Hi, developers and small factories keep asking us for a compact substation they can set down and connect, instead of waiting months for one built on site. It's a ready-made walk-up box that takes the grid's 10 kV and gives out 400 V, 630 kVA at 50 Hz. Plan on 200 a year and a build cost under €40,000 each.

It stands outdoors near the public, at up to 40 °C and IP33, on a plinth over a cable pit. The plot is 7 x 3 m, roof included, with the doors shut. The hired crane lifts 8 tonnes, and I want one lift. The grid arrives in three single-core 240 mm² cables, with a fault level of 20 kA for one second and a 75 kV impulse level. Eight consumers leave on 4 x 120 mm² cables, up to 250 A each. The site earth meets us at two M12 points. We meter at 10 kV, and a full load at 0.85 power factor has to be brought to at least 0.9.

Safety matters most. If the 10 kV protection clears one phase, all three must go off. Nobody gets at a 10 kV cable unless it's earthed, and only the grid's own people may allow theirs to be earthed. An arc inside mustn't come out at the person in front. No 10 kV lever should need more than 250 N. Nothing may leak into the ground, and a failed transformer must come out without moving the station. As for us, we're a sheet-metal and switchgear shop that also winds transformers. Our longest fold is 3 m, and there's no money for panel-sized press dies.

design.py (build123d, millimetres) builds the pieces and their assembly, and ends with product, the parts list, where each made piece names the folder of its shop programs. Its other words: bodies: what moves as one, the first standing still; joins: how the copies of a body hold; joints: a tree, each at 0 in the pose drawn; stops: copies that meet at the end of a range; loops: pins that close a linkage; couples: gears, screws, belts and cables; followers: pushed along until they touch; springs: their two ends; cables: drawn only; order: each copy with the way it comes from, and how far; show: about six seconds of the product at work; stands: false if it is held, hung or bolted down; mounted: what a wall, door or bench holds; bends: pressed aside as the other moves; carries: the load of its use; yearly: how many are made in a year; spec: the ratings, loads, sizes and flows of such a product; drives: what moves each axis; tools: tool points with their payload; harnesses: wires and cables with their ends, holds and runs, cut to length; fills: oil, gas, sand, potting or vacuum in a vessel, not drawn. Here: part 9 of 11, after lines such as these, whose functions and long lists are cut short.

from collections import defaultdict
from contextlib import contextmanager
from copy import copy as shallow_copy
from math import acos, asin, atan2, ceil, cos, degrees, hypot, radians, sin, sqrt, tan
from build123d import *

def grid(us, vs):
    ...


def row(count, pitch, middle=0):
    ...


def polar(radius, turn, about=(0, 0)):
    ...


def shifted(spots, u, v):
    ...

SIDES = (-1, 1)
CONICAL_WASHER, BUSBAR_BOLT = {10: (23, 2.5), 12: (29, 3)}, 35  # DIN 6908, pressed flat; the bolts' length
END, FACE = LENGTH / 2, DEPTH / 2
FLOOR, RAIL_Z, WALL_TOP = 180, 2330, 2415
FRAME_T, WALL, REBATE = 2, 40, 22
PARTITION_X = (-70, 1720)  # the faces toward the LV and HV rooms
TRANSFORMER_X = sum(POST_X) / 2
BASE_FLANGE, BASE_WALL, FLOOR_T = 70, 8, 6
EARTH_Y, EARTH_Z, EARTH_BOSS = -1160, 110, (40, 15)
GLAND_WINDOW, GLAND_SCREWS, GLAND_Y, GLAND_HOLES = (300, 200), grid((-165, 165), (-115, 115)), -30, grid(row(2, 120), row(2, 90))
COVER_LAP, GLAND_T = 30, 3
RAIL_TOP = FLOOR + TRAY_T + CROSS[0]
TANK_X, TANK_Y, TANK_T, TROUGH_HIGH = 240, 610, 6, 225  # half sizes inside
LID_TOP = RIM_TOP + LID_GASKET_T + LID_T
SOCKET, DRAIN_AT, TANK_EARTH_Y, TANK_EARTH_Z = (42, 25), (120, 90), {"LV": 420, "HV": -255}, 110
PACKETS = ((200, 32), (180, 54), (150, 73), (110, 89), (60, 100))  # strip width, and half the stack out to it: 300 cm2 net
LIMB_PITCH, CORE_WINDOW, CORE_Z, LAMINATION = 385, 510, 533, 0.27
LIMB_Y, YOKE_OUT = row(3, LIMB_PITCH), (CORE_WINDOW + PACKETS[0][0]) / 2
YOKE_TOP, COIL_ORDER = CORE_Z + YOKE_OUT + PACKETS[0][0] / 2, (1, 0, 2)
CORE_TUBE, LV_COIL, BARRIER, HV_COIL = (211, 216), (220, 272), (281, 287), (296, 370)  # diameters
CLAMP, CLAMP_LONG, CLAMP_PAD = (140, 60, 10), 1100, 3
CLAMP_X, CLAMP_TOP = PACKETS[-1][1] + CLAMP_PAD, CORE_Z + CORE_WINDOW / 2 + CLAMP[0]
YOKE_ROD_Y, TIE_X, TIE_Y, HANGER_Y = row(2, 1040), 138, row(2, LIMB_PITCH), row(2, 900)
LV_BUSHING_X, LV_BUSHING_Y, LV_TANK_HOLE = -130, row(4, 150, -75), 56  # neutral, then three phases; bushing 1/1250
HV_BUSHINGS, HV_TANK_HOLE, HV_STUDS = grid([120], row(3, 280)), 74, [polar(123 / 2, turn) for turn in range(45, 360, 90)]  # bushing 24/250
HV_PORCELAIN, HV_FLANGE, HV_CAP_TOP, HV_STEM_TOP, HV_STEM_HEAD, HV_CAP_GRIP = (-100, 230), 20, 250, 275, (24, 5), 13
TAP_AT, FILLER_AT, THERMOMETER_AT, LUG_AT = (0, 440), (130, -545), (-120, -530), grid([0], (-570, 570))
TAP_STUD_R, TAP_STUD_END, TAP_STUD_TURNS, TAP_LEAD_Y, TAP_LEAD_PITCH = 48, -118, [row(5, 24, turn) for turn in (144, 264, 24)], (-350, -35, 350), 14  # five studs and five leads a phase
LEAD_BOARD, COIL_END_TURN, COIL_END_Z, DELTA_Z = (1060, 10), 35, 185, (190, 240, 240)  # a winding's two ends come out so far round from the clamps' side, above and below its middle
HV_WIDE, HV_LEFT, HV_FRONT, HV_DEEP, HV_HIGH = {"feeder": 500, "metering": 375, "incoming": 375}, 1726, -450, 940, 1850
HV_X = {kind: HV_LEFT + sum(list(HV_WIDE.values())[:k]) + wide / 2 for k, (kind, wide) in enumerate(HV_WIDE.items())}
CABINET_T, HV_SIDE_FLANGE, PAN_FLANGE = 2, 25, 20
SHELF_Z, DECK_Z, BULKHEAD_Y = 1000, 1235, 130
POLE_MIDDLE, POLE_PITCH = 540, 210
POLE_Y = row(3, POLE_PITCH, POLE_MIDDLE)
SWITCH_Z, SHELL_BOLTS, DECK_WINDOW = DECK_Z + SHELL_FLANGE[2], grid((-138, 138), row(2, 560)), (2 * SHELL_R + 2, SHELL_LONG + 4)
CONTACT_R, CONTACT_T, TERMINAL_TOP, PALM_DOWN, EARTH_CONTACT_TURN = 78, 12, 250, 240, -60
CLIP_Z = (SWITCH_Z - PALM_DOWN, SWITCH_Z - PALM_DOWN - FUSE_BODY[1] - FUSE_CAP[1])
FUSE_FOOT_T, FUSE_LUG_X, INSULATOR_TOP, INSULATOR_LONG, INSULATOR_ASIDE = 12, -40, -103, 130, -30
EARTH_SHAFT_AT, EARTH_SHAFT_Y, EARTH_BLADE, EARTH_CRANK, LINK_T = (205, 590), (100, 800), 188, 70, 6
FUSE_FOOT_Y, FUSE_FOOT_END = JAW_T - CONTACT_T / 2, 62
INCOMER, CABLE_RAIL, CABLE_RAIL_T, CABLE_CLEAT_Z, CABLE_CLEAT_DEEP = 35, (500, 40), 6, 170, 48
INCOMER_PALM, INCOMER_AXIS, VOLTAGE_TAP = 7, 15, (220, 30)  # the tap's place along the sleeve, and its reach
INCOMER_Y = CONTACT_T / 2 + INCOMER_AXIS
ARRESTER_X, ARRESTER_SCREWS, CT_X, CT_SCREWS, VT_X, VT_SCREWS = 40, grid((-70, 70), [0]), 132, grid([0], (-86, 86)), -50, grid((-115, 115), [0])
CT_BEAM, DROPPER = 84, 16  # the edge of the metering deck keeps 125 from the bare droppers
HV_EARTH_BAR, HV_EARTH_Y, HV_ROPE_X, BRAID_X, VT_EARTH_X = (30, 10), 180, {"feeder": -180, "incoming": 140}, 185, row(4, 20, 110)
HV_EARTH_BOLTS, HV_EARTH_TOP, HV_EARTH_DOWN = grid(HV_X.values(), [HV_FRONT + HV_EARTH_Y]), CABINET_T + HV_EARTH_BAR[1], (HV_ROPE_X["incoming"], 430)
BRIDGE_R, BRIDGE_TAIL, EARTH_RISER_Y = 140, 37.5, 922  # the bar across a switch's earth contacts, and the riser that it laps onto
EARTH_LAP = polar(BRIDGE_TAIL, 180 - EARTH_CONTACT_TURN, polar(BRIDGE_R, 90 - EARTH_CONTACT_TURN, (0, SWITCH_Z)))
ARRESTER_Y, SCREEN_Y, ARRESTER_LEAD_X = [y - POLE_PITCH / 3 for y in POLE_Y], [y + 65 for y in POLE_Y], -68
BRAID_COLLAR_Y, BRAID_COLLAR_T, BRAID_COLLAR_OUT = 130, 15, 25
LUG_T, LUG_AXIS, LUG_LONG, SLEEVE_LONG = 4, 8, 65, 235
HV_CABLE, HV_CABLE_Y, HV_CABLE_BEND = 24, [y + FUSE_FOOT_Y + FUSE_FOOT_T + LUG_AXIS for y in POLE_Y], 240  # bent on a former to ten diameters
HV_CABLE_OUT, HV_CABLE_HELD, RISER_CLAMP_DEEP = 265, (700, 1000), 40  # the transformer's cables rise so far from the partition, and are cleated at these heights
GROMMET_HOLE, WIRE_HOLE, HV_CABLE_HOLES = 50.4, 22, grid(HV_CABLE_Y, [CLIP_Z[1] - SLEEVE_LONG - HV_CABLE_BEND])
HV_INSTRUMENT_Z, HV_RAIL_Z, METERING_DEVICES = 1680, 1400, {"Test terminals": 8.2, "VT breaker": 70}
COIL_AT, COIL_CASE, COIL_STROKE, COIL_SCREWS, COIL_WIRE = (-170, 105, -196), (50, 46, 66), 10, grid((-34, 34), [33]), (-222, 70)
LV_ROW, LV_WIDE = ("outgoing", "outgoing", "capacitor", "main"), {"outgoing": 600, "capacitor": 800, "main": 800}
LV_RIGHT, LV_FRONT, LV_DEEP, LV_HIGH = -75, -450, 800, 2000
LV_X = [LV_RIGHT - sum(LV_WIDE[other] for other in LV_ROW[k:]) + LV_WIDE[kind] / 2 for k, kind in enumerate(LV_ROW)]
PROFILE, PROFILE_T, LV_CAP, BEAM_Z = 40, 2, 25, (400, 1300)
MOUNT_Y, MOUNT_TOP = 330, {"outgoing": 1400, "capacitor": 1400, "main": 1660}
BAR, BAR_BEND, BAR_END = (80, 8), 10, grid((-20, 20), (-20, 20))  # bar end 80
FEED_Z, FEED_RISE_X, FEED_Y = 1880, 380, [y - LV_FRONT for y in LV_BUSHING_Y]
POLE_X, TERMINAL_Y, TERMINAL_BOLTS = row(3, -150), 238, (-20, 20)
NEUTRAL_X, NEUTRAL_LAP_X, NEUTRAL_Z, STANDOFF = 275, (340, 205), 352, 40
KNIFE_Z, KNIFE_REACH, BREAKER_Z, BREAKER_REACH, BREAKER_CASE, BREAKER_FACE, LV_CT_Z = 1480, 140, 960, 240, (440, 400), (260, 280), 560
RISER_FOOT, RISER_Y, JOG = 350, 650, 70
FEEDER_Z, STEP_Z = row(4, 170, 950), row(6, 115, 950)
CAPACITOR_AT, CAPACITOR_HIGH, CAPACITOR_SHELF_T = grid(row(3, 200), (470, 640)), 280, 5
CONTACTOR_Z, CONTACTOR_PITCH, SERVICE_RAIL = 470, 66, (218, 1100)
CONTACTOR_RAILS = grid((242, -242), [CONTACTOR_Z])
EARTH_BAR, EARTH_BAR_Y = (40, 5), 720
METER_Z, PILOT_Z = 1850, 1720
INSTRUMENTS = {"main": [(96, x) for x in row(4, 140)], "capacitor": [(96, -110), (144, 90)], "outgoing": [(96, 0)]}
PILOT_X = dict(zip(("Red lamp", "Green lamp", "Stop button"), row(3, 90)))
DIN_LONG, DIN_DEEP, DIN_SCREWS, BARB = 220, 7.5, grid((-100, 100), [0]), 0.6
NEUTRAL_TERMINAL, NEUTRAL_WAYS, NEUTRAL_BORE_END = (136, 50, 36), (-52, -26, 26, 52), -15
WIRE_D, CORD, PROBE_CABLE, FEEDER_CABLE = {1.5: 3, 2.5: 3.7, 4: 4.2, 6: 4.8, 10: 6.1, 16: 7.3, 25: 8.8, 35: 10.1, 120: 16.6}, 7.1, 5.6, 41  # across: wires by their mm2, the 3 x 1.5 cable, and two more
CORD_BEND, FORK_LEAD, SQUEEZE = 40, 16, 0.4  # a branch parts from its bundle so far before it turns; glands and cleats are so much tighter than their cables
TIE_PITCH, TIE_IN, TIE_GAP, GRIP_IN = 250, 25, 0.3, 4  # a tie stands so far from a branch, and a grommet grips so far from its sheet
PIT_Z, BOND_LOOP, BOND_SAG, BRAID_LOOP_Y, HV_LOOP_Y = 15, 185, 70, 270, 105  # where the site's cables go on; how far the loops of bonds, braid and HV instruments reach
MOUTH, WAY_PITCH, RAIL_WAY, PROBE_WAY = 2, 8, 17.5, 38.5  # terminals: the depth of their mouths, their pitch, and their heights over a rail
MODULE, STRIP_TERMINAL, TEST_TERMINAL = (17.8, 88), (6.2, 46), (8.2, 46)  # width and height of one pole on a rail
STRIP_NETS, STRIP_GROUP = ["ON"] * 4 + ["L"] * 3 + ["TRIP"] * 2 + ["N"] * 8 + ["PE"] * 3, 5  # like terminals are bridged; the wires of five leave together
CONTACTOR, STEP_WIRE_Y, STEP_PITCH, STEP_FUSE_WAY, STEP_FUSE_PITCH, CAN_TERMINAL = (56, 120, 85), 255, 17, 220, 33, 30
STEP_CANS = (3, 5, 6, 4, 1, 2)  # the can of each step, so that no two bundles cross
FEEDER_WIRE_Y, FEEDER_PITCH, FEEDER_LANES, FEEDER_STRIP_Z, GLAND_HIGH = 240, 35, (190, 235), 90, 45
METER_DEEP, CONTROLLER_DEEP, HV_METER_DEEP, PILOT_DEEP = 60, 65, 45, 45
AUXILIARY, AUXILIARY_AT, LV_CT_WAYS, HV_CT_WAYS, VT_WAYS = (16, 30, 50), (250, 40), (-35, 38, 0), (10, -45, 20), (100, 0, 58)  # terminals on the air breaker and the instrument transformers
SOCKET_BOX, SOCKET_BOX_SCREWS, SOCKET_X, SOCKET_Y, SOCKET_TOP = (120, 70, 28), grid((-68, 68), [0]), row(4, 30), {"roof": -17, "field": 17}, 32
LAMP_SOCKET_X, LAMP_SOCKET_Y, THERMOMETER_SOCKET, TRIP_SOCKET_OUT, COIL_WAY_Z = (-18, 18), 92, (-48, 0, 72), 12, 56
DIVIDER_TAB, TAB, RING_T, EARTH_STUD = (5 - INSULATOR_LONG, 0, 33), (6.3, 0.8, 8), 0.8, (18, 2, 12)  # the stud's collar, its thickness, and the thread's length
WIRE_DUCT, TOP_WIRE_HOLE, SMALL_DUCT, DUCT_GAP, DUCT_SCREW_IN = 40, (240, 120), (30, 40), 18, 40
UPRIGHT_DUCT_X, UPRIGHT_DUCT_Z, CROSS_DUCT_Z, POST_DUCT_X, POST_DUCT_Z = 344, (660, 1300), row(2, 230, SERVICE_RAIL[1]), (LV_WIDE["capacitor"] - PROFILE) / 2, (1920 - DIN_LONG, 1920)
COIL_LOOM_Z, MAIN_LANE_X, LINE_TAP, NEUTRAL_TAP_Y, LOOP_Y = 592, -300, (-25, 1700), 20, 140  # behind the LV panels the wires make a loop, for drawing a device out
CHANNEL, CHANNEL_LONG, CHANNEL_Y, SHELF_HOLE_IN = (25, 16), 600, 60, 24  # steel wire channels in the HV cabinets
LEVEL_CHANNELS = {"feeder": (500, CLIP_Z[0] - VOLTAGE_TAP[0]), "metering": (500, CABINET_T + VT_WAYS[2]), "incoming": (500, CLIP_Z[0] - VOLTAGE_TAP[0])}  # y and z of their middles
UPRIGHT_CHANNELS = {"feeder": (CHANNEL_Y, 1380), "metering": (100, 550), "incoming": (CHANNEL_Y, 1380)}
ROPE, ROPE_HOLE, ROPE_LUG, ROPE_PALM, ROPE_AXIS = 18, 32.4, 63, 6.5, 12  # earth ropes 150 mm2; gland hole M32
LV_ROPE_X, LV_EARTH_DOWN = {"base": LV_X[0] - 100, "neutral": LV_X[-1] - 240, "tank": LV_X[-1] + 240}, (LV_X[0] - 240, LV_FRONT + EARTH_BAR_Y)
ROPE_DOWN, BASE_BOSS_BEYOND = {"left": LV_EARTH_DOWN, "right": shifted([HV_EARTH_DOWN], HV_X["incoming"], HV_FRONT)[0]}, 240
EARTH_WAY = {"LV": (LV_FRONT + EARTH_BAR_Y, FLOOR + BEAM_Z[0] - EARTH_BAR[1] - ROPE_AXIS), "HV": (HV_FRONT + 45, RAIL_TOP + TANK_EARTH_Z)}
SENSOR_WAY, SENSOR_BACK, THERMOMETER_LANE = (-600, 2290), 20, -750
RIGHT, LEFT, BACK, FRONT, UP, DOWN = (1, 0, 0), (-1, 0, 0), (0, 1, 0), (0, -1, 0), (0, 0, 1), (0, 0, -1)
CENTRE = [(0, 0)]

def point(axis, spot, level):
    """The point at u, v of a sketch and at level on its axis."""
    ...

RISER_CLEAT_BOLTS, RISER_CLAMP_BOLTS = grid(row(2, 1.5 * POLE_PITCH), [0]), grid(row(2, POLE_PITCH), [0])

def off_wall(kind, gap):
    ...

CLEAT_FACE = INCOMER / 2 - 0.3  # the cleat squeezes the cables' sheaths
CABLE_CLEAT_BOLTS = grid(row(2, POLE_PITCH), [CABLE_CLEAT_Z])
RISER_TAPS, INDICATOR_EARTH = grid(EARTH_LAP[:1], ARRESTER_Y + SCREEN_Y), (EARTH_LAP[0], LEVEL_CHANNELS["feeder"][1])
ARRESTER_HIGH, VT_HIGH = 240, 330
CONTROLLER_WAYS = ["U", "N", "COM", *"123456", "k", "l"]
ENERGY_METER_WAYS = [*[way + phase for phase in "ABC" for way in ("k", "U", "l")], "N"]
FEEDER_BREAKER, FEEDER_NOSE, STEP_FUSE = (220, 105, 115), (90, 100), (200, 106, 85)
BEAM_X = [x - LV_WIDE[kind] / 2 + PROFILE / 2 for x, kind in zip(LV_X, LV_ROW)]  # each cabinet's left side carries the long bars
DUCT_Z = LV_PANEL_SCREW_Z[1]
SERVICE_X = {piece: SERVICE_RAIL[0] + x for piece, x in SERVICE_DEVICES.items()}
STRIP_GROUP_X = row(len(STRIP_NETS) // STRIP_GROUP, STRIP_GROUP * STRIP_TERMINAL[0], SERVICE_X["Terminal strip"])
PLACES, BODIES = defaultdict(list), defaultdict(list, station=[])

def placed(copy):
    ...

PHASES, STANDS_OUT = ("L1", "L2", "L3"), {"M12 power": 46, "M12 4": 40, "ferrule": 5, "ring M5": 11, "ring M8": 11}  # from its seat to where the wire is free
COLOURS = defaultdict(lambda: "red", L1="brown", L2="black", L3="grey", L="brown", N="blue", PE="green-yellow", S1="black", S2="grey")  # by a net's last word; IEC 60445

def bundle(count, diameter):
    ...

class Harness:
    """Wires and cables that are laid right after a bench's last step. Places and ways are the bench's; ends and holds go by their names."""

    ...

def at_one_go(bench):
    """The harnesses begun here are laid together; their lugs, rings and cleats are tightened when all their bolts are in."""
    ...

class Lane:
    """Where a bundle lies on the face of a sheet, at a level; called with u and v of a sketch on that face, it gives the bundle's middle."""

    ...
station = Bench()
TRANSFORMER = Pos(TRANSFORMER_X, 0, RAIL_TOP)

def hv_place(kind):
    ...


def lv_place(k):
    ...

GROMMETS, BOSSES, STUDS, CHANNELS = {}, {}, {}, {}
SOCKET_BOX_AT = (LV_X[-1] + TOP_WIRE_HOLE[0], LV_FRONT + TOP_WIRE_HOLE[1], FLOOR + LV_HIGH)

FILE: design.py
def wire_active_part(active, boards):
    """Paper-covered leads, brazed at both ends and bound to the boards with cotton tape: lines, delta links and taps."""
    loom, (lower, upper, top), face, coil = Harness(active, "Transformer leads"), boards, CLAMP_X + CLAMP[1] + LEAD_BOARD[1], HV_COIL[1] / 2
    links, lines = (Lane(loom, board, face, RIGHT, WIRE_D[10]) for board in (lower, upper))
    side, over = Lane(loom, upper, face, RIGHT, bundle(5, WIRE_D[10])), Lane(loom, top, YOKE_TOP + LEAD_BOARD[1], UP, bundle(5, WIRE_D[10]))
    lead, aside, middle, stem_z = "10 mm2 paper 12 kV", lines.level * tan(radians(COIL_END_TURN)), CLAMP_TOP - CLAMP[0] / 2, LID_TOP + HV_PORCELAIN[0] - HV_STEM_HEAD[1] / 2
    for k, (phase, limb, (x, y), level, tap_y, turns) in enumerate(zip(PHASES, LIMB_Y, HV_BUSHINGS, DELTA_Z, TAP_LEAD_Y, TAP_STUD_TURNS)):
        winding, other = f"HV winding-{COIL_ORDER.index(k) + 1}", LIMB_Y[k - 1] + aside
        foot, head = (loom.end(f"{name} {phase}", winding, "weld", (*polar(coil, up * COIL_END_TURN, (0, limb)), CORE_Z + up * COIL_END_Z), (*polar(1, up * COIL_END_TURN), 0)) for name, up in zip(("foot", "head"), SIDES))
        stem = loom.end(f"bushing {phase}", f"HV stem-{k + 1}", "weld", (x + HV_STEM_HEAD[0] / 2, y, stem_z), RIGHT)
        loom.dress(head, lines(limb + aside, CORE_Z + COIL_END_Z), lines.tape(limb + aside, middle, UP), lines(limb + aside, stem_z - 50), lines(y, stem_z), stem)
        loom.wire(f"10 kV {phase}", f"{head}.1", f"{stem}.1", lead, 36.4)
        tapes = [links.tape(limb - aside + share * (other - limb + aside), level, BACK) for share in ((0.5,) if k else (0.05, 0.35, 0.65, 0.95))]
        loom.dress(foot, links(limb - aside, CORE_Z - COIL_END_Z), links(limb - aside, level), *tapes, links(other, level), links(other, CORE_Z + COIL_END_Z), f"head {PHASES[k - 1]}")
        loom.wire(f"10 kV {PHASES[k - 1]}", f"{foot}.1", f"head {PHASES[k - 1]}.1", lead, 21)
        taps = loom.clamps(f"taps {phase}", winding, (sqrt(coil**2 - (tap_y - limb) ** 2), tap_y, CORE_Z), RIGHT, UP, "12345", TAP_LEAD_PITCH, "weld")
        (u, v), z, rise = polar(TAP_STUD_R - 7, turns[2], TAP_AT), LID_TOP + TAP_STUD_END, coil + 23
        studs = loom.end(f"studs {phase}", "Tap changer-1", "weld", (u, v, z), tuple(Vector(0, -1, -1).normalized()), pins={pin: active.spot(*polar(TAP_STUD_R, turn, TAP_AT), z) for pin, turn in zip("12345", turns)})
        tapes = [over.tape(u, along, BACK) for along in range(tap_y + 45, int(v) - 30, TIE_PITCH)]
        loom.dress(taps, (rise, tap_y, CORE_Z), (rise, tap_y, middle - 60), side(tap_y, middle), side.tape(tap_y, middle + 40, UP), over(side.level, tap_y), over(u, tap_y), *tapes, over(u, v - z + over.level), studs)
        for pin in "12345":
            loom.wire(f"tap {pin} {phase}", f"{taps}.{pin}", f"{studs}.{pin}", lead, 21)
    loom = Harness(active, "Core earth")  # at one place only
    core = loom.end("core", "Core yoke-2", "solder", (-PACKETS[-2][1], 0, CLAMP_TOP + 4), LEFT)  # on a copper foil between the laminations
    loom.earth("10 mm2 paper", core, loom.ring("clamp", "Flange bolt M5x10", (-TIE_X, 0, CLAMP_TOP), RIGHT, UP, [(0, 85, 0), (-100, 0, 0)]))


def by_the_doorway(y, aside=0, lift=100):
    """The way out of an HV cabinet from a place at y."""
    return [move for move in ((0, 0, lift), (aside, 0, 0), (0, -y - 100, 0)) if any(move)]


def wire_indicator(cabinet, kind):
    """From the three capacitive taps and the earth riser, through both channels, to the voltage indicator."""
    loom, (level, upright), x, hole = Harness(cabinet, f"{kind.capitalize()} indicator"), CHANNELS[kind], off_wall(kind, CHANNEL[1] / 2), off_wall(kind, SHELF_HOLE_IN)
    (middle, z), (foot, head), branches = LEVEL_CHANNELS[kind], row(2, CHANNEL_LONG, UPRIGHT_CHANNELS[kind][1]), []
    for pin, (phase, y) in enumerate(zip(PHASES, POLE_Y), 1):
        if kind == "feeder":
            tab = (INSULATOR_TOP + DIVIDER_TAB[0], y + FUSE_FOOT_Y + INSULATOR_ASIDE)
            branches.append([(x, tab[1], z), (tab[0] + 12, tab[1], z), (*tab, z - 35), loom.end(phase, f"Post insulator-{4 - pin}", "spade 6.3", (*tab, CLIP_Z[1] + DIVIDER_TAB[2]), UP)])
        else:
            branches.append([(x, y + INCOMER_Y, z), loom.end(phase, f"Incoming lug-{4 - pin}", "spade 6.3", (-VOLTAGE_TAP[1], y + INCOMER_Y, z), LEFT, after="Incoming lug-3")])
        loom.wire(f"{kind} tap {phase}", f"{phase}.1", f"indicator.{pin}", "1.5 mm2", 0.001)
    branches.append([(x, EARTH_RISER_Y - 2, z), loom.ring("riser", "Flange bolt M5x10", point("Y", INDICATOR_EARTH, EARTH_RISER_Y), LEFT, FRONT)])
    loom.wire("PE", "riser.1", "indicator.4", "1.5 mm2")
    low, high = loom.fork((x, middle - CHANNEL_LONG / 2, z), BACK), loom.fork((x, CHANNEL_Y, foot), UP)
    loom.comb([low], BACK, branches, level)
    loom.dress(low, (x, CHANNEL_Y, z), (hole, CHANNEL_Y, SHELF_Z - 40), (hole, CHANNEL_Y, SHELF_Z + 20), (x, CHANNEL_Y, foot - 15), high, cover="spiral")
    plug = loom.end("indicator", f"Voltage indicator-{1 + (kind == 'incoming')}", "pluggable 5.08 4", (0, HV_METER_DEEP - CABINET_T, HV_INSTRUMENT_Z), BACK, RIGHT)
    loom.dress(high, (x, CHANNEL_Y, head - 60), (x + 60, CHANNEL_Y, head - 60), (0, HV_LOOP_Y, head - 60), (0, HV_LOOP_Y, HV_INSTRUMENT_Z), plug, duct=upright)


def wire_trip_coil(cabinet):
    loom, x, z = Harness(cabinet, "Trip coil"), off_wall("feeder", CHANNEL[1] / 2), SWITCH_Z + COIL_AT[2] + COIL_WAY_Z
    inlet = loom.end("inlet", "Trip inlet-1", "lead", (*COIL_WIRE, HV_HIGH + CABINET_T - SENSOR_BACK), DOWN, BACK, pitch=4)
    coil = loom.clamps("coil", "Trip coil-1", (COIL_AT[0], COIL_AT[1] - COIL_CASE[1] / 2, z), FRONT, RIGHT, ("A1", "A2", "PE"))
    loom.dress(inlet, (*COIL_WIRE, HV_HIGH - 70), (x, CHANNEL_Y, HV_HIGH - 140), (x, CHANNEL_Y, z), (COIL_AT[0], CHANNEL_Y, z), coil, duct=CHANNELS["feeder"][1])
    for pin, (net, way, amps) in enumerate((("TRIP", "A1", 1.3), ("N", "A2", 1.3), ("PE", "PE", 0)), 1):
        loom.wire(net, f"inlet.{pin}", f"coil.{way}", "1.5 mm2", amps)

def wire_metering(cabinet):
    """The instrument transformers reach the energy meter through test terminals and a breaker; their star points are earthed at the terminals only."""
    loom, (level, upright), x, hole = Harness(cabinet, "Metering"), CHANNELS["metering"], off_wall("metering", CHANNEL[1] / 2), off_wall("metering", SHELF_HOLE_IN)
    (middle, z), (rise, height), (strip, breaker), (pitch, high) = LEVEL_CHANNELS["metering"], UPRIGHT_CHANNELS["metering"], METERING_DEVICES.values(), TEST_TERMINAL
    face, star = BULKHEAD_Y - CABINET_T, strip + 3 * pitch
    plane, thin, thick = face - DIN_DEEP - RAIL_WAY, *(Lane(loom, "Narrow HV bulkhead-1", face, FRONT, bundle(count, WIRE_D[2.5])) for count in (5, 10))
    for name, u, up, labels in (("currents", strip - pitch, -1, "123456"), ("star", star, -1, "78"), ("terminals", strip - pitch / 2, 1, "1234567")):
        loom.clamps(name, "Test terminals-1", (u, plane, HV_RAIL_Z + up * high / 2), (0, 0, up), RIGHT, labels, pitch)
    for name, up in zip(("breaker in", "breaker out"), SIDES):
        loom.clamps(name, "VT breaker-1", (breaker, plane, HV_RAIL_Z + up * MODULE[1] / 2), (0, 0, up), RIGHT, PHASES, MODULE[0])
    loom.clamps("meter", "Energy meter-1", (0, HV_METER_DEEP - CABINET_T, HV_INSTRUMENT_Z), BACK, RIGHT, ENERGY_METER_WAYS)
    between = (strip + breaker) / 2
    above = thick.tie(thick(between, HV_RAIL_Z + 150), UP)
    for name, u in (("terminals", strip - pitch / 2), ("breaker out", breaker)):
        loom.dress(name, (u, plane, HV_RAIL_Z + 80), thick(between, HV_RAIL_Z + 130), above)
    loom.dress(above, thick(between, HV_RAIL_Z + 180), (0, HV_LOOP_Y, HV_INSTRUMENT_Z), "meter")
    ties = thin.ties((breaker, HV_RAIL_Z - 150), (breaker, SHELF_Z + 170))
    for name, u in (("star", star), ("breaker in", breaker)):
        loom.dress(name, (u, plane, HV_RAIL_Z - 80), thin(breaker, HV_RAIL_Z - 130), ties[0])
    foot, head = (loom.fork((x, rise, end), UP) for end in row(2, CHANNEL_LONG, height))
    mouth = loom.fork((x, middle - CHANNEL_LONG / 2, z), BACK)
    loom.dress(*ties, thin(breaker, SHELF_Z + 140), (hole, CHANNEL_Y, SHELF_Z + 45), (hole, CHANNEL_Y, SHELF_Z - 35), (x, rise, SHELF_Z - 120), head, cover="spiral")
    loom.dress(head, foot, duct=upright)
    loom.dress(foot, (x, rise, z), mouth, cover="spiral")
    vts = [[(x, y, z), loom.clamps(f"VT {phase}", f"Voltage transformer-{3 - k}", (VT_X + VT_WAYS[0], y, z), RIGHT, BACK, ("a", "n", "E"))] for k, (phase, y) in enumerate(zip(PHASES, POLE_Y))]
    behind = HV_EARTH_Y + 55
    earths = loom.fork((x, behind - FORK_LEAD, z), BACK)
    loom.dress(mouth, earths)
    loom.comb([earths], BACK, vts, level, last_in=level)
    loom.comb([earths, (x, behind, z)], LEFT, [[(u, behind, z), (u, behind, HV_EARTH_TOP + 3), loom.ring(f"earth {k}", "Flange bolt M5x10", (u, HV_EARTH_Y, HV_EARTH_TOP), BACK, UP, by_the_doorway(HV_EARTH_Y, -40))]
                                               for k, u in enumerate(VT_EARTH_X[::-1], 1)])
    deck, (u, v, w), front = Lane(loom, "Metering deck-1", DECK_Z, UP, bundle(6, WIRE_D[2.5])), HV_CT_WAYS, BULKHEAD_Y + 30
    cts = [[(x, y + v - 30, DECK_Z + w), (CT_X + u, y + v - 30, DECK_Z + w), loom.clamps(f"CT {phase}", f"HV current transformer-{3 - k}", (CT_X + u, y + v, DECK_Z + w), FRONT, RIGHT, ("S1", "S2"))]
           for k, (phase, y) in enumerate(zip(PHASES, POLE_Y))]
    loom.comb(["currents", (0, plane, SWITCH_Z), (0, front, SWITCH_Z), deck(CT_BEAM, front), deck.tie(deck(CT_X, front), RIGHT), deck(x, front), (x, front + 55, DECK_Z + w)], BACK, cts)
    for k, (phase, letter) in enumerate(zip(PHASES, "ABC")):
        loom.wire(f"VT {phase}", f"VT {phase}.a", f"breaker in.{phase}", "2.5 mm2", 0.5)
        loom.wire(f"metered {phase}", f"breaker out.{phase}", f"meter.U{letter}", "2.5 mm2", 0.5)
        loom.wire("VT N", f"VT {phase}.n", f"VT {PHASES[k - 1]}.n" if k else "star.7", "2.5 mm2", 0.5)
        loom.wire("PE", f"VT {phase}.E", f"earth {k + 1}.1", "2.5 mm2")
        for pin, (way, meter) in enumerate((("S1", "k"), ("S2", "l")), 2 * k + 1):
            loom.wire(f"HV CT {phase} {way}", f"CT {phase}.{way}", f"currents.{pin}", "2.5 mm2", 5)
            loom.wire(f"HV CT {phase} {way}", f"terminals.{pin}", f"meter.{meter}{letter}", "2.5 mm2", 5)
    loom.wire("VT N", "terminals.7", "meter.N", "2.5 mm2", 0.5)
    loom.wire("PE", "star.8", "earth 4.1", "2.5 mm2")


def wire_arresters(cabinet):
    loom, low = Harness(cabinet, "Arresters"), HV_EARTH_TOP + 4
    for k, (phase, pole, y) in enumerate(zip(PHASES, POLE_Y, ARRESTER_Y)):
        arrester, palm = f"Surge arrester-{3 - k}", pole + FUSE_FOOT_Y
        line = loom.end(f"line {phase}", arrester, "lead", (ARRESTER_X, y, CABINET_T + ARRESTER_HIGH), UP)
        foot = loom.ring(f"fuse {phase}", "Flange bolt M8x10", (ARRESTER_LEAD_X, palm, CLIP_Z[1]), DOWN, FRONT, by_the_doorway(palm, lift=-100))
        loom.dress(line, (ARRESTER_X, y, CLIP_Z[1] - 125), (ARRESTER_LEAD_X, palm - 5, CLIP_Z[1] - 50), foot)
        loom.wire(f"10 kV {phase}", f"{line}.1", f"{foot}.1", "16 mm2 silicone 12 kV", 0.001)
        base = loom.end(f"base {phase}", arrester, "lead", (ARRESTER_X - 28, y, low), LEFT)
        loom.earth("16 mm2", base, loom.ring(f"riser {phase}", "Flange bolt M8x10", (EARTH_LAP[0], y, HV_EARTH_TOP), RIGHT, UP, by_the_doorway(y)))
    loom, (x, z) = Harness(cabinet, "Earthing braid"), EARTH_SHAFT_AT
    collar = loom.at(body="earthing switch").ring("shaft", "Flange bolt M8x10", (x, BRAID_COLLAR_Y, z - BRAID_COLLAR_OUT), BACK, DOWN, by_the_doorway(BRAID_COLLAR_Y, -80, -100))
    bar = loom.ring("bar", "Flange bolt M8x10", (BRAID_X, HV_EARTH_Y, HV_EARTH_TOP), BACK, UP, by_the_doorway(HV_EARTH_Y, -40))
    loom.lay(collar, (x, BRAID_LOOP_Y, z - BRAID_COLLAR_OUT - 5), (BRAID_X, BRAID_LOOP_Y, HV_EARTH_TOP + 5), bar, radius=70)
    loom.wire("PE", "shaft.1", "bar.1", "35 mm2 flex")


def fit_lug(loom, name, on, place, piece="Cable lug", bolt="Flange bolt M12x16", palm=LUG_T, axis=LUG_AXIS, **more):
    """Made off on the laid cable, and bolted on the back of a palm with its barrel down."""
    x, y, z = place
    lug = loom.bench.put(piece, Plane(place, DOWN, BACK).location, BACK, 30, then=[(0, 0, -80)])
    loom.bench.fasten(bolt, [(x, z)], y + palm, BACK, then=[(0, 20, 0), (45, 0, 0), (15, 0, -100)])
    return loom.end(name, on, "ring M12", (x, y + axis, z - SLEEVE_LONG + MOUTH), DOWN, drawn=lug, after=lug, fitted_in_place=True, **more)


def earth_screens(kind, cables, diameter):
    """At the cabinet's end of each cable, from its sleeve to the earth riser."""
    loom, lane = Harness(station.at(hv_place(kind)), f"{kind.capitalize()} cable screens"), EARTH_LAP[0] + 50
    for phase, tap in zip(PHASES, SCREEN_Y):
        x, y, z = cables.places[phase] - hv_place(kind).position + Vector(0, diameter / 2 + 3, 8)
        sleeve = loom.end(f"screen {phase}", cables.ends[phase]["drawn"], "lead", (x, y, z), BACK)
        loom.earth("16 mm2", sleeve, (x, tap, z), (lane, tap, z - 70), (lane, tap, HV_EARTH_TOP + 4), loom.ring(f"riser {phase}", "Flange bolt M8x10", (EARTH_LAP[0], tap, HV_EARTH_TOP), RIGHT, UP, by_the_doorway(tap)))


def lay_transformer_cables():
    loom, rise, level, clamps = Harness(station, "Transformer cables"), PARTITION_X[1] - FRAME_T - HV_CABLE_OUT, RAIL_TOP + LID_TOP + HV_CAP_TOP + LUG_AXIS, []
    for place in PLACES["Riser cleat"]:
        clamps.append(station.put("Riser clamp", place, LEFT, 20, then=[(0, 0, 100)]))
        station.at(place).fasten("Bolt M6x55", RISER_CLAMP_BOLTS, -HV_CABLE_OUT - RISER_CLAMP_DEEP, LEFT)
    for k, (phase, pole, (y, z), (bush_x, bush_y)) in reversed(list(enumerate(zip(PHASES, POLE_Y, shifted(HV_CABLE_HOLES, HV_FRONT, FLOOR), HV_BUSHINGS)))):
        fuse = fit_lug(loom.at(hv_place("feeder")), phase, f"Fuse foot-{3 - k}", (FUSE_LUG_X, pole + FUSE_FOOT_Y + FUSE_FOOT_T, CLIP_Z[1]))
        cap = loom.at(TRANSFORMER * Pos(bush_x, bush_y, LID_TOP + HV_CAP_TOP))
        lug = cap.bench.put("Cable lug")
        cap.bench.fasten("Busbar nut M12", CENTRE, LUG_T, UP)
        bushing = cap.end(f"bushing {phase}", f"HV cap-{k + 1}", "ring M12", (SLEEVE_LONG - MOUTH, 0, LUG_AXIS), RIGHT, drawn=lug, after=lug, fitted_in_place=True)
        grips = [loom.grip(clamp, (rise, y, held), UP, after=clamp) for clamp, held in zip(clamps, HV_CABLE_HELD)]
        loom.lay(fuse, (HV_X["feeder"] + FUSE_LUG_X, y, z), (rise, y, z), *grips, (rise, y, HV_CABLE_HELD[1] + 80), (rise, bush_y, level - HV_CABLE_BEND - 60), (rise, bush_y, level), bushing, radius=HV_CABLE_BEND)
        loom.cable("1x50 screened XLPE 12 kV red cable", fuse, bushing, [[f"10 kV {phase}", "1", "1", "red", 36.4]], d=HV_CABLE)
    return loom


def lay_incoming_cables():
    cabinet = station.at(hv_place("incoming"))
    loom, rail = Harness(cabinet, "Incoming cables"), cabinet.at(Pos(0, POLE_MIDDLE + INCOMER_Y, CABINET_T))
    cleat = rail.put("Cable cleat", way=LEFT, travel=50)
    rail.fasten("Bolt M6x55", CABLE_CLEAT_BOLTS, CLEAT_FACE - CABLE_CLEAT_DEEP, LEFT)
    for k, (phase, pole) in reversed(list(enumerate(zip(PHASES, POLE_Y)))):
        y, lug = pole + INCOMER_Y, fit_lug(loom, phase, f"Cable contact-{k + 4}", (0, pole + CONTACT_T / 2, CLIP_Z[0]), "Incoming lug", "Busbar bolt M12", INCOMER_PALM, INCOMER_AXIS, mm2=240)
        pit = loom.end(f"grid {phase}", None, "open", (0, y, PIT_Z - FLOOR), UP)
        loom.lay(pit, loom.grip(f"Incoming grommet-{k + 1}", (0, y, CABINET_T + GRIP_IN), UP), loom.grip(cleat, (0, y, CABINET_T + CABLE_CLEAT_Z), UP, after=cleat), lug)
        loom.cable("1x240 screened XLPE 12 kV red cable", pit, lug, [[f"grid {phase}", "1", "1", "red", 36.4]], d=INCOMER)
    return loom


def rope_lug(loom, name, on, place, out, face, bar=0, then=()):
    """Crimped on the laid rope; bolted through a bar of that thickness, or else into a thread."""
    seat, moves = loom.at(Plane(place, out, face).location), [tuple(Plane((0, 0, 0), out, face).to_local_coords(Vector(move))) for move in then]
    lug = seat.bench.put("Rope lug", travel=30, then=moves)
    if bar:
        seat.bench.bolt_bars(12, CENTRE, ROPE_PALM, UP)
        seat.bench.fasten("Busbar nut M12", CENTRE, -bar, DOWN, BUSBAR_BOLT, moves)
    else:
        seat.bench.fasten("Flange bolt M12x16", CENTRE, ROPE_PALM, UP, then=moves)
    return seat.end(name, on, "ring M12", (ROPE_LUG, 0, ROPE_AXIS), RIGHT, drawn=lug, after=lug, mm2=150, fitted_in_place=True)


def lv_bar_lug(loom, rope, out):
    return rope_lug(loom, "LV bar", "Earth bar-1", (LV_ROPE_X[rope], LV_FRONT + EARTH_BAR_Y, FLOOR + BEAM_Z[0] - EARTH_BAR[1]), out, DOWN, EARTH_BAR[1])


def hv_bar_lug(loom, kind, out):
    return rope_lug(loom.at(hv_place(kind)), "HV bar", "HV earth bar-1", (HV_ROPE_X[kind], HV_EARTH_Y, HV_EARTH_TOP), out, UP, then=by_the_doorway(HV_EARTH_Y, -HV_ROPE_X[kind] / 3))


def earth_neutral(line):
    loom, x, y, (bar_y, bar_z) = Harness(line, "Neutral link"), LV_ROPE_X["neutral"], LV_BUSHING_Y[0], EARTH_WAY["LV"]
    neutral = rope_lug(loom, "neutral", "Neutral bar-1", (x, y, FLOOR + NEUTRAL_Z), BACK, DOWN, BAR[1])
    loom.earth("150 mm2", neutral, (x, y + 250, FLOOR + NEUTRAL_Z - ROPE_AXIS), (x, bar_y - 160, bar_z), lv_bar_lug(loom, "neutral", FRONT))


def lay_earth_ropes():
    """From the base's left end over the LV bar, the tank and the HV bar to its right end."""
    def to_base(loom, face, side):
        (x, y), boss = ROPE_DOWN[face], END - BASE_WALL - EARTH_BOSS[1]
        grommet = loom.grip(GROMMETS[face], placed(GROMMETS[face]).position + Vector(0, 0, GRIP_IN), DOWN)
        lug = rope_lug(loom, "base", BOSSES[face], (side * boss, y + side * BASE_BOSS_BEYOND, FLOOR / 2), (0, -side, 0), (-side, 0, 0), then=[(-side * 80, 0, 0), (0, 0, -FLOOR)])
        return [grommet, (x, y, FLOOR / 2), (side * (boss - ROPE_AXIS), y + side * BASE_BOSS_BEYOND / 2, FLOOR / 2), lug]

    def to_tank(loom, room, side):
        (y, z), boss, level = EARTH_WAY[room], TRANSFORMER_X + side * (TANK_X + TANK_T + EARTH_BOSS[1]), RAIL_TOP + TANK_EARTH_Z
        grommet = loom.grip(GROMMETS[room], placed(GROMMETS[room]).position - Vector(side * GRIP_IN, 0, 0), RIGHT)
        lug = rope_lug(loom, "tank", BOSSES[room], (boss, TANK_EARTH_Y[room], level), FRONT, (side, 0, 0))
        return [grommet, *[(boss + side * 480, y, z), (boss + side * 180, y, level)] * (z != level), (boss + side * ROPE_AXIS, y, level), lug]

    loom = Harness(station, "LV earth rope")
    loom.earth("150 mm2", lv_bar_lug(loom, "base", LEFT), (*ROPE_DOWN["left"], EARTH_WAY["LV"][1]), *to_base(loom, "left", -1))
    loom = Harness(station, "LV tank rope")
    loom.earth("150 mm2", lv_bar_lug(loom, "tank", RIGHT), *to_tank(loom, "LV", -1))
    loom, x, low = Harness(station, "HV tank rope"), HV_X["feeder"] + HV_ROPE_X["feeder"], FLOOR + HV_EARTH_TOP + ROPE_AXIS
    loom.earth("150 mm2", hv_bar_lug(loom, "feeder", FRONT), (x, EARTH_WAY["HV"][0], low), (x, *EARTH_WAY["HV"]), *to_tank(loom, "HV", 1))
    loom, (x, y) = Harness(station, "HV earth rope"), ROPE_DOWN["right"]
    loom.earth("150 mm2", hv_bar_lug(loom, "incoming", BACK), (x, y - 150, low), (x, y - 90, low + 60), (x, y, low + 60), *to_base(loom, "right", 1))


def lay_feeder_cables(cabinet, k, breakers):
    """Each cable is stripped above its gland; the phases are tied up the mounting plate, and the neutral goes to the terminal under its bar."""
    high, lowest = NEUTRAL_Z - NEUTRAL_TERMINAL[2] / 2, BEAM_Z[0] + 25
    for n, ((side, rank), (x, y)) in enumerate(zip(grid(SIDES, (0, 1)), shifted(GLAND_HOLES, 0, GLAND_Y - LV_FRONT)), 4 * k + 1):
        loom, which, rise, way = Harness(cabinet, f"Feeder {n}"), 2 * rank + (side > 0), side * FEEDER_LANES[rank], -side * NEUTRAL_WAYS[rank]
        plate, z = Lane(loom, f"Outgoing mounting plate-{k + 1}", MOUNT_Y, FRONT, bundle(3, WIRE_D[120])), FEEDER_Z[which]
        pit, strip = loom.end("consumer", None, "open", (x, y, PIT_Z - FLOOR), UP), loom.end("strip", None, "strip", (x, y, FEEDER_STRIP_Z), UP)
        loom.lay(pit, loom.grip(f"Cable gland-{n}", (x, y, GLAND_T + GLAND_HIGH / 2), UP), strip)
        breaker = loom.clamps("breaker", breakers[which], (side * FEEDER_BREAKER[0] / 2, FEEDER_WIRE_Y, z), (side, 0, 0), UP, PHASES, FEEDER_PITCH, "screw")
        ties = plate.ties((rise, lowest), (rise, z - 220)) if which else [plate.tie(plate(rise, lowest), UP)]
        loom.dress(strip, (x, y, FEEDER_STRIP_Z + 40), plate(rise, RISER_FOOT), *ties, plate(rise, z - 190), (rise, FEEDER_WIRE_Y, z), breaker)
        neutral = loom.end("neutral", f"Neutral terminal-{k + 1}", "screw", (way, FEED_Y[0] + NEUTRAL_BORE_END, high), BACK)
        loom.dress(strip, (x, y, FEEDER_STRIP_Z + 40), (way, FEED_Y[0] + 110, high), neutral)
        cores = [*[(f"feeder {n} {phase}", f"{breaker}.{phase}", 250) for phase in PHASES], ("N", f"{neutral}.1", 0)]
        loom.cable("4x120 XLPE cable", pit, strip, [[net, str(pin), str(pin), COLOURS[net.split()[-1]], amps] for pin, (net, _, amps) in enumerate(cores, 1)], d=FEEDER_CABLE)
        for pin, (net, end, amps) in enumerate(cores, 1):
            loom.wire(net, f"{strip}.{pin}", end, "120 mm2 XLPE", amps)


STEP_X = [x for middle, _ in CONTACTOR_RAILS for x in row(3, CONTACTOR_PITCH * middle / abs(middle), middle)]


def wire_capacitors(cabinet):
    """Three wires a step, for 1.43 times its 34 A: from the fuse switch down to the contactor, and on under the mounting plate to the can."""
    y, under, top = STEP_WIRE_Y, BEAM_Z[0] - 55, BEAM_Z[0] + PROFILE + CAPACITOR_SHELF_T + CAPACITOR_HIGH + CAN_TERMINAL
    for n, (z, x, can) in enumerate(zip(STEP_Z, STEP_X, STEP_CANS), 1):
        loom, fuse, side, low = Harness(cabinet, f"Capacitor step {n}"), f"Step fuse switch-{n}", round(x / abs(x)), STEP_Z[2] - 160
        front, back = (Lane(loom, "Capacitor mounting plate-1", level, out, bundle(3, WIRE_D[25])) for level, out in ((MOUNT_Y, FRONT), (MOUNT_Y + CABINET_T, BACK)))
        loom.clamps("fuses", fuse, (side * STEP_FUSE[0] / 2, STEP_FUSE_WAY, z), (side, 0, 0), UP, PHASES, STEP_FUSE_PITCH, after=fuse)
        for name, up in zip(("load", "line"), SIDES):
            loom.clamps(name, f"Contactor-{n}", (x, y, CONTACTOR_Z + up * CONTACTOR[1] / 2), (0, 0, up), (side, 0, 0), PHASES, STEP_PITCH)
        loom.clamps("can", f"Capacitor-{can}", (*CAPACITOR_AT[can - 1], top), UP, (side, 0, 0), PHASES, STEP_PITCH)
        ties = front.ties((x, z - 160), (x, low)) if n > 3 else [front.tie(front(x, low), DOWN)] if n == 3 else []
        loom.dress("fuses", (x, STEP_FUSE_WAY, z), *([(x, y, z - 50), front(x, z - 125), *ties, front(x, low - 35), (x, y, low - 115)] if ties else [(x, y, z - 60)]), "line")
        loom.dress("load", (x, y, under), (x, MOUNT_Y + 50, under), (x, MOUNT_Y + 50, under + 115), back(x, under + 175), *back.ties((x, under + 210), (x, top + 10)), back(x, top + 80), (*CAPACITOR_AT[can - 1], top + 80), "can")
        for phase, (first, second) in grid(PHASES, (("fuses", "line"), ("load", "can"))):
            loom.wire(f"step {n} {second} {phase}", f"{first}.{phase}", f"{second}.{phase}", "25 mm2 XLPE", 49)


DUCT_Y, TOP_DUCT_Y = MOUNT_Y - DIN_DEEP - RAIL_WAY, PROFILE + WIRE_DUCT / 2


def dress_service_rail(loom):
    """The capacitor cabinet's ducts and the contactors' coils; gives the forks toward the main cabinet and the top duct."""
    x, level, upright, forks = UPRIGHT_DUCT_X, SERVICE_RAIL[1], "Long duct-1", []
    for up, word, z, duct in zip(SIDES, ("foot", "head"), CROSS_DUCT_Z, ("Short duct-1", "Short duct-2")):
        rows = [(f"strip {word} {k}", "Terminal strip", u, STRIP_TERMINAL, [str(STRIP_GROUP * (k - 1) + n + 1) for n in range(STRIP_GROUP)]) for k, u in enumerate(STRIP_GROUP_X, 1)]
        rows += [(name, piece, SERVICE_X[piece], (pitch, MODULE[1]), labels) for name, piece, pitch, labels in (
            (f"relay {word}", "Trip relay", WAY_PITCH, ("A1", "13") if up > 0 else ("A2", "14")), *[("thermostat", "Fan thermostat", WAY_PITCH, ("L", "N", "FAN"))] * (up < 0), (f"supply {word}", "Miniature breaker", MODULE[0], "LN"))]
        forks.append(loom.fork((x, DUCT_Y, z - up * 25), UP))
        branches = [[(u, DUCT_Y, z), loom.clamps(name, f"{piece}-1", (u, DUCT_Y, level + up * high / 2), (0, 0, up), RIGHT, labels, pitch)] for name, piece, u, (pitch, high), labels in rows[::-1]]
        loom.comb([forks[-1], (x, DUCT_Y, z)], LEFT, branches, duct)
    across, mouth = loom.fork((x, DUCT_Y, level + 25), UP), loom.fork((x, DUCT_Y, UPRIGHT_DUCT_Z[1]), UP)
    foot, head = (loom.fork((POST_DUCT_X, TOP_DUCT_Y, z), UP) for z in POST_DUCT_Z)
    loom.dress(forks[0], across, forks[1])
    loom.dress(forks[1], mouth, duct=upright)
    loom.dress(mouth, (x, DUCT_Y, UPRIGHT_DUCT_Z[1] + 65), (POST_DUCT_X, TOP_DUCT_Y, POST_DUCT_Z[0] - 65), foot, cover="spiral")
    loom.dress(foot, head, duct="Short duct-3")
    plate, top = Lane(loom, "Capacitor mounting plate-1", MOUNT_Y, FRONT, bundle(7, WIRE_D[1.5])), CONTACTOR_Z + CONTACTOR[1] / 2
    tie = plate.tie(plate(x, COIL_LOOM_Z + 20), DOWN)
    loom.dress(forks[0], (x, DUCT_Y, UPRIGHT_DUCT_Z[0] - 5), plate(x, COIL_LOOM_Z + 35), tie, duct=upright)
    coils = [[plate(u, COIL_LOOM_Z), (u, DUCT_Y, top + 30), loom.clamps(f"coil {n}", f"Contactor-{n}", (u, DUCT_Y, top), UP, RIGHT, ("A1", "A2"))] for u, n in sorted(zip(STEP_X, range(1, 7)), reverse=True)]
    loom.comb([tie, plate(x, COIL_LOOM_Z)], LEFT, coils, lane=plate)
    return across, head


def dress_main_plate(loom, across):
    """From the capacitor cabinet onto the main cabinet's plate: up to the supply's tap, and down to the air breaker, the current transformers and the bars."""
    x, level, duct, (tap_x, tap_z), (side_y, side_z) = MAIN_LANE_X, SERVICE_RAIL[1], UPRIGHT_DUCT_X + LV_X[2] - LV_X[3], LINE_TAP, AUXILIARY_AT
    whole, stout, slim, pair, single = (Lane(loom, "Main mounting plate-1", MOUNT_Y, FRONT, bundle(count, WIRE_D[size])) for count, size in ((16, 2.5), (12, 2.5), (9, 2.5), (2, 4), (1, 4)))
    entry, last, face = whole.tie(whole(x - 30, level), RIGHT), pair.tie(pair(x, BEAM_Z[0] + 30), DOWN), TERMINAL_Y - BAR[1]
    loom.dress(across, (duct, DUCT_Y, level), (duct + 40, DUCT_Y, level), whole(x - 60, level), entry)
    tap = loom.ring("line", "Flange bolt M5x10", (POLE_X[2] + tap_x, face, tap_z), LEFT, FRONT)
    loom.dress(entry, whole(x, level), single(x, level + 60), *single.ties((x, level + 90), (x, MOUNT_TOP["main"] - 25)), single(x, tap_z), (x, face - 3, tap_z), tap)
    upper, lower = loom.fork(whole(x, BREAKER_Z + side_z + FORK_LEAD), DOWN), loom.fork(stout(x, LV_CT_Z + 20), DOWN)
    breaker = loom.clamps("breaker", "Air breaker-1", (-BREAKER_CASE[0] / 2 - AUXILIARY[0], side_y, BREAKER_Z + side_z), LEFT, UP, ("11", "12", "14", "C1", "C2"))
    loom.dress(entry, whole(x, level), upper)
    loom.dress(upper, whole(x, BREAKER_Z + side_z), (x, side_y, BREAKER_Z + side_z), breaker)
    loom.dress(upper, *stout.ties((x, BREAKER_Z - 20), (x, LV_CT_Z + 60)), lower)
    u, v, _ = LV_CT_WAYS
    cts = [[slim(pole + u, LV_CT_Z), loom.clamps(f"CT {phase}", f"LV current transformer-{k}", (pole + u, TERMINAL_Y - BAR[1] / 2 + v, LV_CT_Z), BACK, RIGHT, ("S1", "S2", "E"))] for k, (phase, pole) in enumerate(zip(PHASES, POLE_X), 1)]
    loom.comb([lower, stout(x, LV_CT_Z)], RIGHT, cts[::-1], lane=slim)
    loom.dress(lower, last)
    top, under = NEUTRAL_Z + BAR[1], BEAM_Z[0] - EARTH_BAR[1]
    loom.dress(last, pair(x, top + 3), loom.ring("neutral", "Flange bolt M5x10", (x, FEED_Y[0] + NEUTRAL_TAP_Y, top), BACK, UP))
    beam, low = BEAM_X[3] - LV_X[3] + 10, BEAM_Z[0] - single.lift
    stuck = loom.hold("sticky mount", (beam, (MOUNT_Y + EARTH_BAR_Y) / 2, low), BACK, by="glue", on="LV side beam-13")
    loom.dress(last, pair(x, under - 15), (x, MOUNT_Y + 45, under - 15), (beam, MOUNT_Y + 115, low), stuck, (beam, EARTH_BAR_Y - 120, low), (x, EARTH_BAR_Y - 50, under - 3), loom.ring("earth", "Flange bolt M5x10", (x, EARTH_BAR_Y, under), FRONT, DOWN))


def dress_panels(loom, head):
    """Along the top duct, with a loop down to each device on the panels, and up to the socket box."""
    def drop(name, on, x, z, deep, labels, aside=0):
        clamps = loom.clamps(name, on, (x, deep - CABINET_T, z), BACK, RIGHT, labels)
        return [(x + aside, TOP_DUCT_Y, DUCT_Z), (x + aside, LOOP_Y, DUCT_Z), *[(x + aside, LOOP_Y, z + 70)] * bool(aside), (x, LOOP_Y, z), clamps]

    meters = [middle + x for middle, kind in zip(LV_X, LV_ROW) for size, x in INSTRUMENTS[kind] if size == 96]
    names = ["voltmeter 1", "voltmeter 2", "voltmeter 3", *[f"ammeter {phase}" for phase in PHASES], "main voltmeter"]
    drops = [drop(name, f"Panel meter-{k}", x, METER_Z, METER_DEEP, "12") for k, (name, x) in enumerate(zip(names, meters), 1)]
    drops += [drop(piece.lower(), f"{piece}-1", LV_X[3] + x, PILOT_Z, PILOT_DEEP, "12", x / 2) for piece, x in PILOT_X.items()]
    drops.append(drop("controller", "Capacitor controller-1", LV_X[2] + INSTRUMENTS["capacitor"][1][1], METER_Z, CONTROLLER_DEEP, CONTROLLER_WAYS))
    x, y, post = SOCKET_BOX_AT[0], TOP_WIRE_HOLE[1], (LV_X[2] + POST_DUCT_X, TOP_DUCT_Y, DUCT_Z)
    drops.append([(x, TOP_DUCT_Y, DUCT_Z), (x, y, DUCT_Z), loom.end("box", "Socket box-1", "pluggable 5.08 6", (x, y, LV_HIGH), DOWN, RIGHT)])
    drops.sort()
    loom.comb([head, post], LEFT, [branch for branch in drops[::-1] if branch[0] < post], "Wire duct-1", last_in="Wire duct-1")
    loom.comb([head, post], RIGHT, [branch for branch in drops if branch[0] > post], "Wire duct-1")


def wire_controls(line):
    """The station's own 230 V, and the LV meters. ON is live while the air breaker is closed, TRIP while the relay or the stop button calls for a trip."""
    loom = Harness(line, "LV controls")
    across, head = dress_service_rail(loom.at(lv_place(2)))
    dress_main_plate(loom.at(lv_place(3)), across)
    dress_panels(loom.at(Pos(0, LV_FRONT, FLOOR)), head)
    loom.wire("tapped L", "line.1", "supply head.L", "4 mm2 3 kV", 10)  # double-insulated against short circuits, since no fuse lies before it
    loom.wire("tapped N", "neutral.1", "supply head.N", "4 mm2 3 kV", 10)
    voltmeters, chain = [f"voltmeter {k}" for k in (1, 2, 3)], [f"coil {n}.A2" for _, n in sorted(zip(STEP_X, range(1, 7)), reverse=True)]
    on_strip = {
        "L": [("supply foot.L", 2.5, 10), ("breaker.11", 1.5, 3), ("relay head.13", 1.5, 2.5), ("stop button.1", 1.5, 2.5), ("main voltmeter.1", 1.5, 0.1), ("box.1", 1.5, 0.3)],
        "ON": [("breaker.14", 1.5, 3), ("thermostat.L", 1.5, 1.6), ("controller.U", 1.5, 0.1), ("controller.COM", 1.5, 0.6), *[(f"{name}.1", 1.5, 0.1) for name in (*voltmeters, "red lamp")]],
        "TRIP": [("relay foot.14", 1.5, 2.5), ("stop button.2", 1.5, 2.5), ("breaker.C1", 1.5, 1.2), ("box.6", 1.5, 1.3)],
        "N": [("supply foot.N", 2.5, 10), ("breaker.C2", 1.5, 1.2), ("relay foot.A2", 1.5, 0.1), ("controller.N", 1.5, 0.1), ("thermostat.N", 1.5, 0.1), ("box.2", 1.5, 3), (chain[0], 1.5, 0.6),
              *[(f"{name}.2", 1.5, 0.1) for name in (*voltmeters, "main voltmeter", "red lamp", "green lamp")]],
        "PE": [("earth.1", 4, 0), ("box.3", 1.5, 0), *[(f"CT {phase}.E", 2.5, 0) for phase in PHASES]],
    }
    for net, users in on_strip.items():  # one wire to a clamp
        clamps = [f"strip {word} {k // STRIP_GROUP + 1}.{k + 1}" for k, own in enumerate(STRIP_NETS) if own == net for word in ("foot", "head")]
        for k, (user, size, amps) in enumerate(users):
            loom.wire(net, clamps[k], user, f"{size} mm2", amps)
    for net, first, second, amps in (("OFF", "breaker.12", "green lamp.1", 0.1), ("FAN", "thermostat.FAN", "box.4", 1.5), ("ALARM", "box.5", "relay head.A1", 0.1),
                                     *[(f"STEP{n}", f"controller.{n}", f"coil {n}.A1", 0.1) for n in range(1, 7)], *[("N", *link, 0.5) for link in zip(chain, chain[1:])]):
        loom.wire(net, first, second, "1.5 mm2", amps)
    for phase in PHASES:
        loom.wire(f"CT {phase} S1", f"CT {phase}.S1", f"ammeter {phase}.1", "2.5 mm2", 5)
        loom.wire(f"CT {phase} S2", f"CT {phase}.S2", "controller.l" if phase == "L3" else f"ammeter {phase}.2", "2.5 mm2", 5)
    loom.wire("controller S1", "ammeter L3.2", "controller.k", "2.5 mm2", 5)  # it takes current and voltage from the same phase

def wire_air_sensor():
    """Screened, and on a way of its own: over the cabinets' tops and down to the thermostat."""
    loom, (x, y), lane, thermostat = Harness(station.at(lv_place(2)), "Air sensor"), TOP_WIRE_HOLE, TOP_DUCT_Y, SERVICE_X["Fan thermostat"]
    own, main = (Lane(loom, f"Wide LV top-{k}", LV_HIGH, UP, PROBE_CABLE) for k in (1, 2))
    plate, edge, front = Lane(loom, "Capacitor mounting plate-1", MOUNT_Y, FRONT, PROBE_CABLE), LV_WIDE["capacitor"] / 2, MOUNT_Y - DIN_DEEP - PROBE_WAY
    u, v, w = Vector(PARTITION_X[0] + FRAME_T - SENSOR_BACK, *SENSOR_WAY) - lv_place(2).position
    probe = loom.end("probe", "Air sensor-1", "M12 4", (u, v, w), LEFT)
    clamps = loom.clamps("thermostat", "Fan thermostat-1", (thermostat, front, SERVICE_RAIL[1] + MODULE[1] / 2), UP, RIGHT, "123")
    loom.lay(probe, (u - 100, v, w), main(u - 100, lane), *main.ties((u - 170, lane), (edge + 150, lane)), own.tie(own(edge - 35, lane), LEFT), own(edge - 85, lane), (edge - 85, lane, LV_HIGH + 100), (x, y, LV_HIGH + 100),
             (x, y, LV_HIGH - 150), plate(thermostat, MOUNT_TOP["capacitor"] + 100),
             plate.tie(plate(thermostat, MOUNT_TOP["capacitor"] - 25), DOWN), plate(thermostat, CROSS_DUCT_Z[1] + 130), (thermostat, front, CROSS_DUCT_Z[1] + 45), clamps)
    loom.cable("3x0.5 screened cable", probe, clamps, [[f"Pt100 {k}", pin, str(k), colour, 0.001] for k, (pin, colour) in enumerate(zip("134", ("brown", "blue", "black")), 1)])


def connect_rooms():
    with at_one_go(station):
        lay_earth_ropes()
        feeder, incoming = lay_transformer_cables(), lay_incoming_cables()
    with at_one_go(station):
        earth_screens("feeder", feeder, HV_CABLE)
        earth_screens("incoming", incoming, INCOMER)
        wire_air_sensor()


def box_plugs(loom, sockets, names, **more):
    """A row of plugs on the socket box; gives each with its x and y."""
    x, y, z = SOCKET_BOX_AT
    return [(loom.plug(f"{name} plug", "Socket box-1", (x + u, y + SOCKET_Y[sockets], z + SOCKET_TOP), UP, **more), x + u, y + SOCKET_Y[sockets]) for name, u in zip(names, SOCKET_X)]
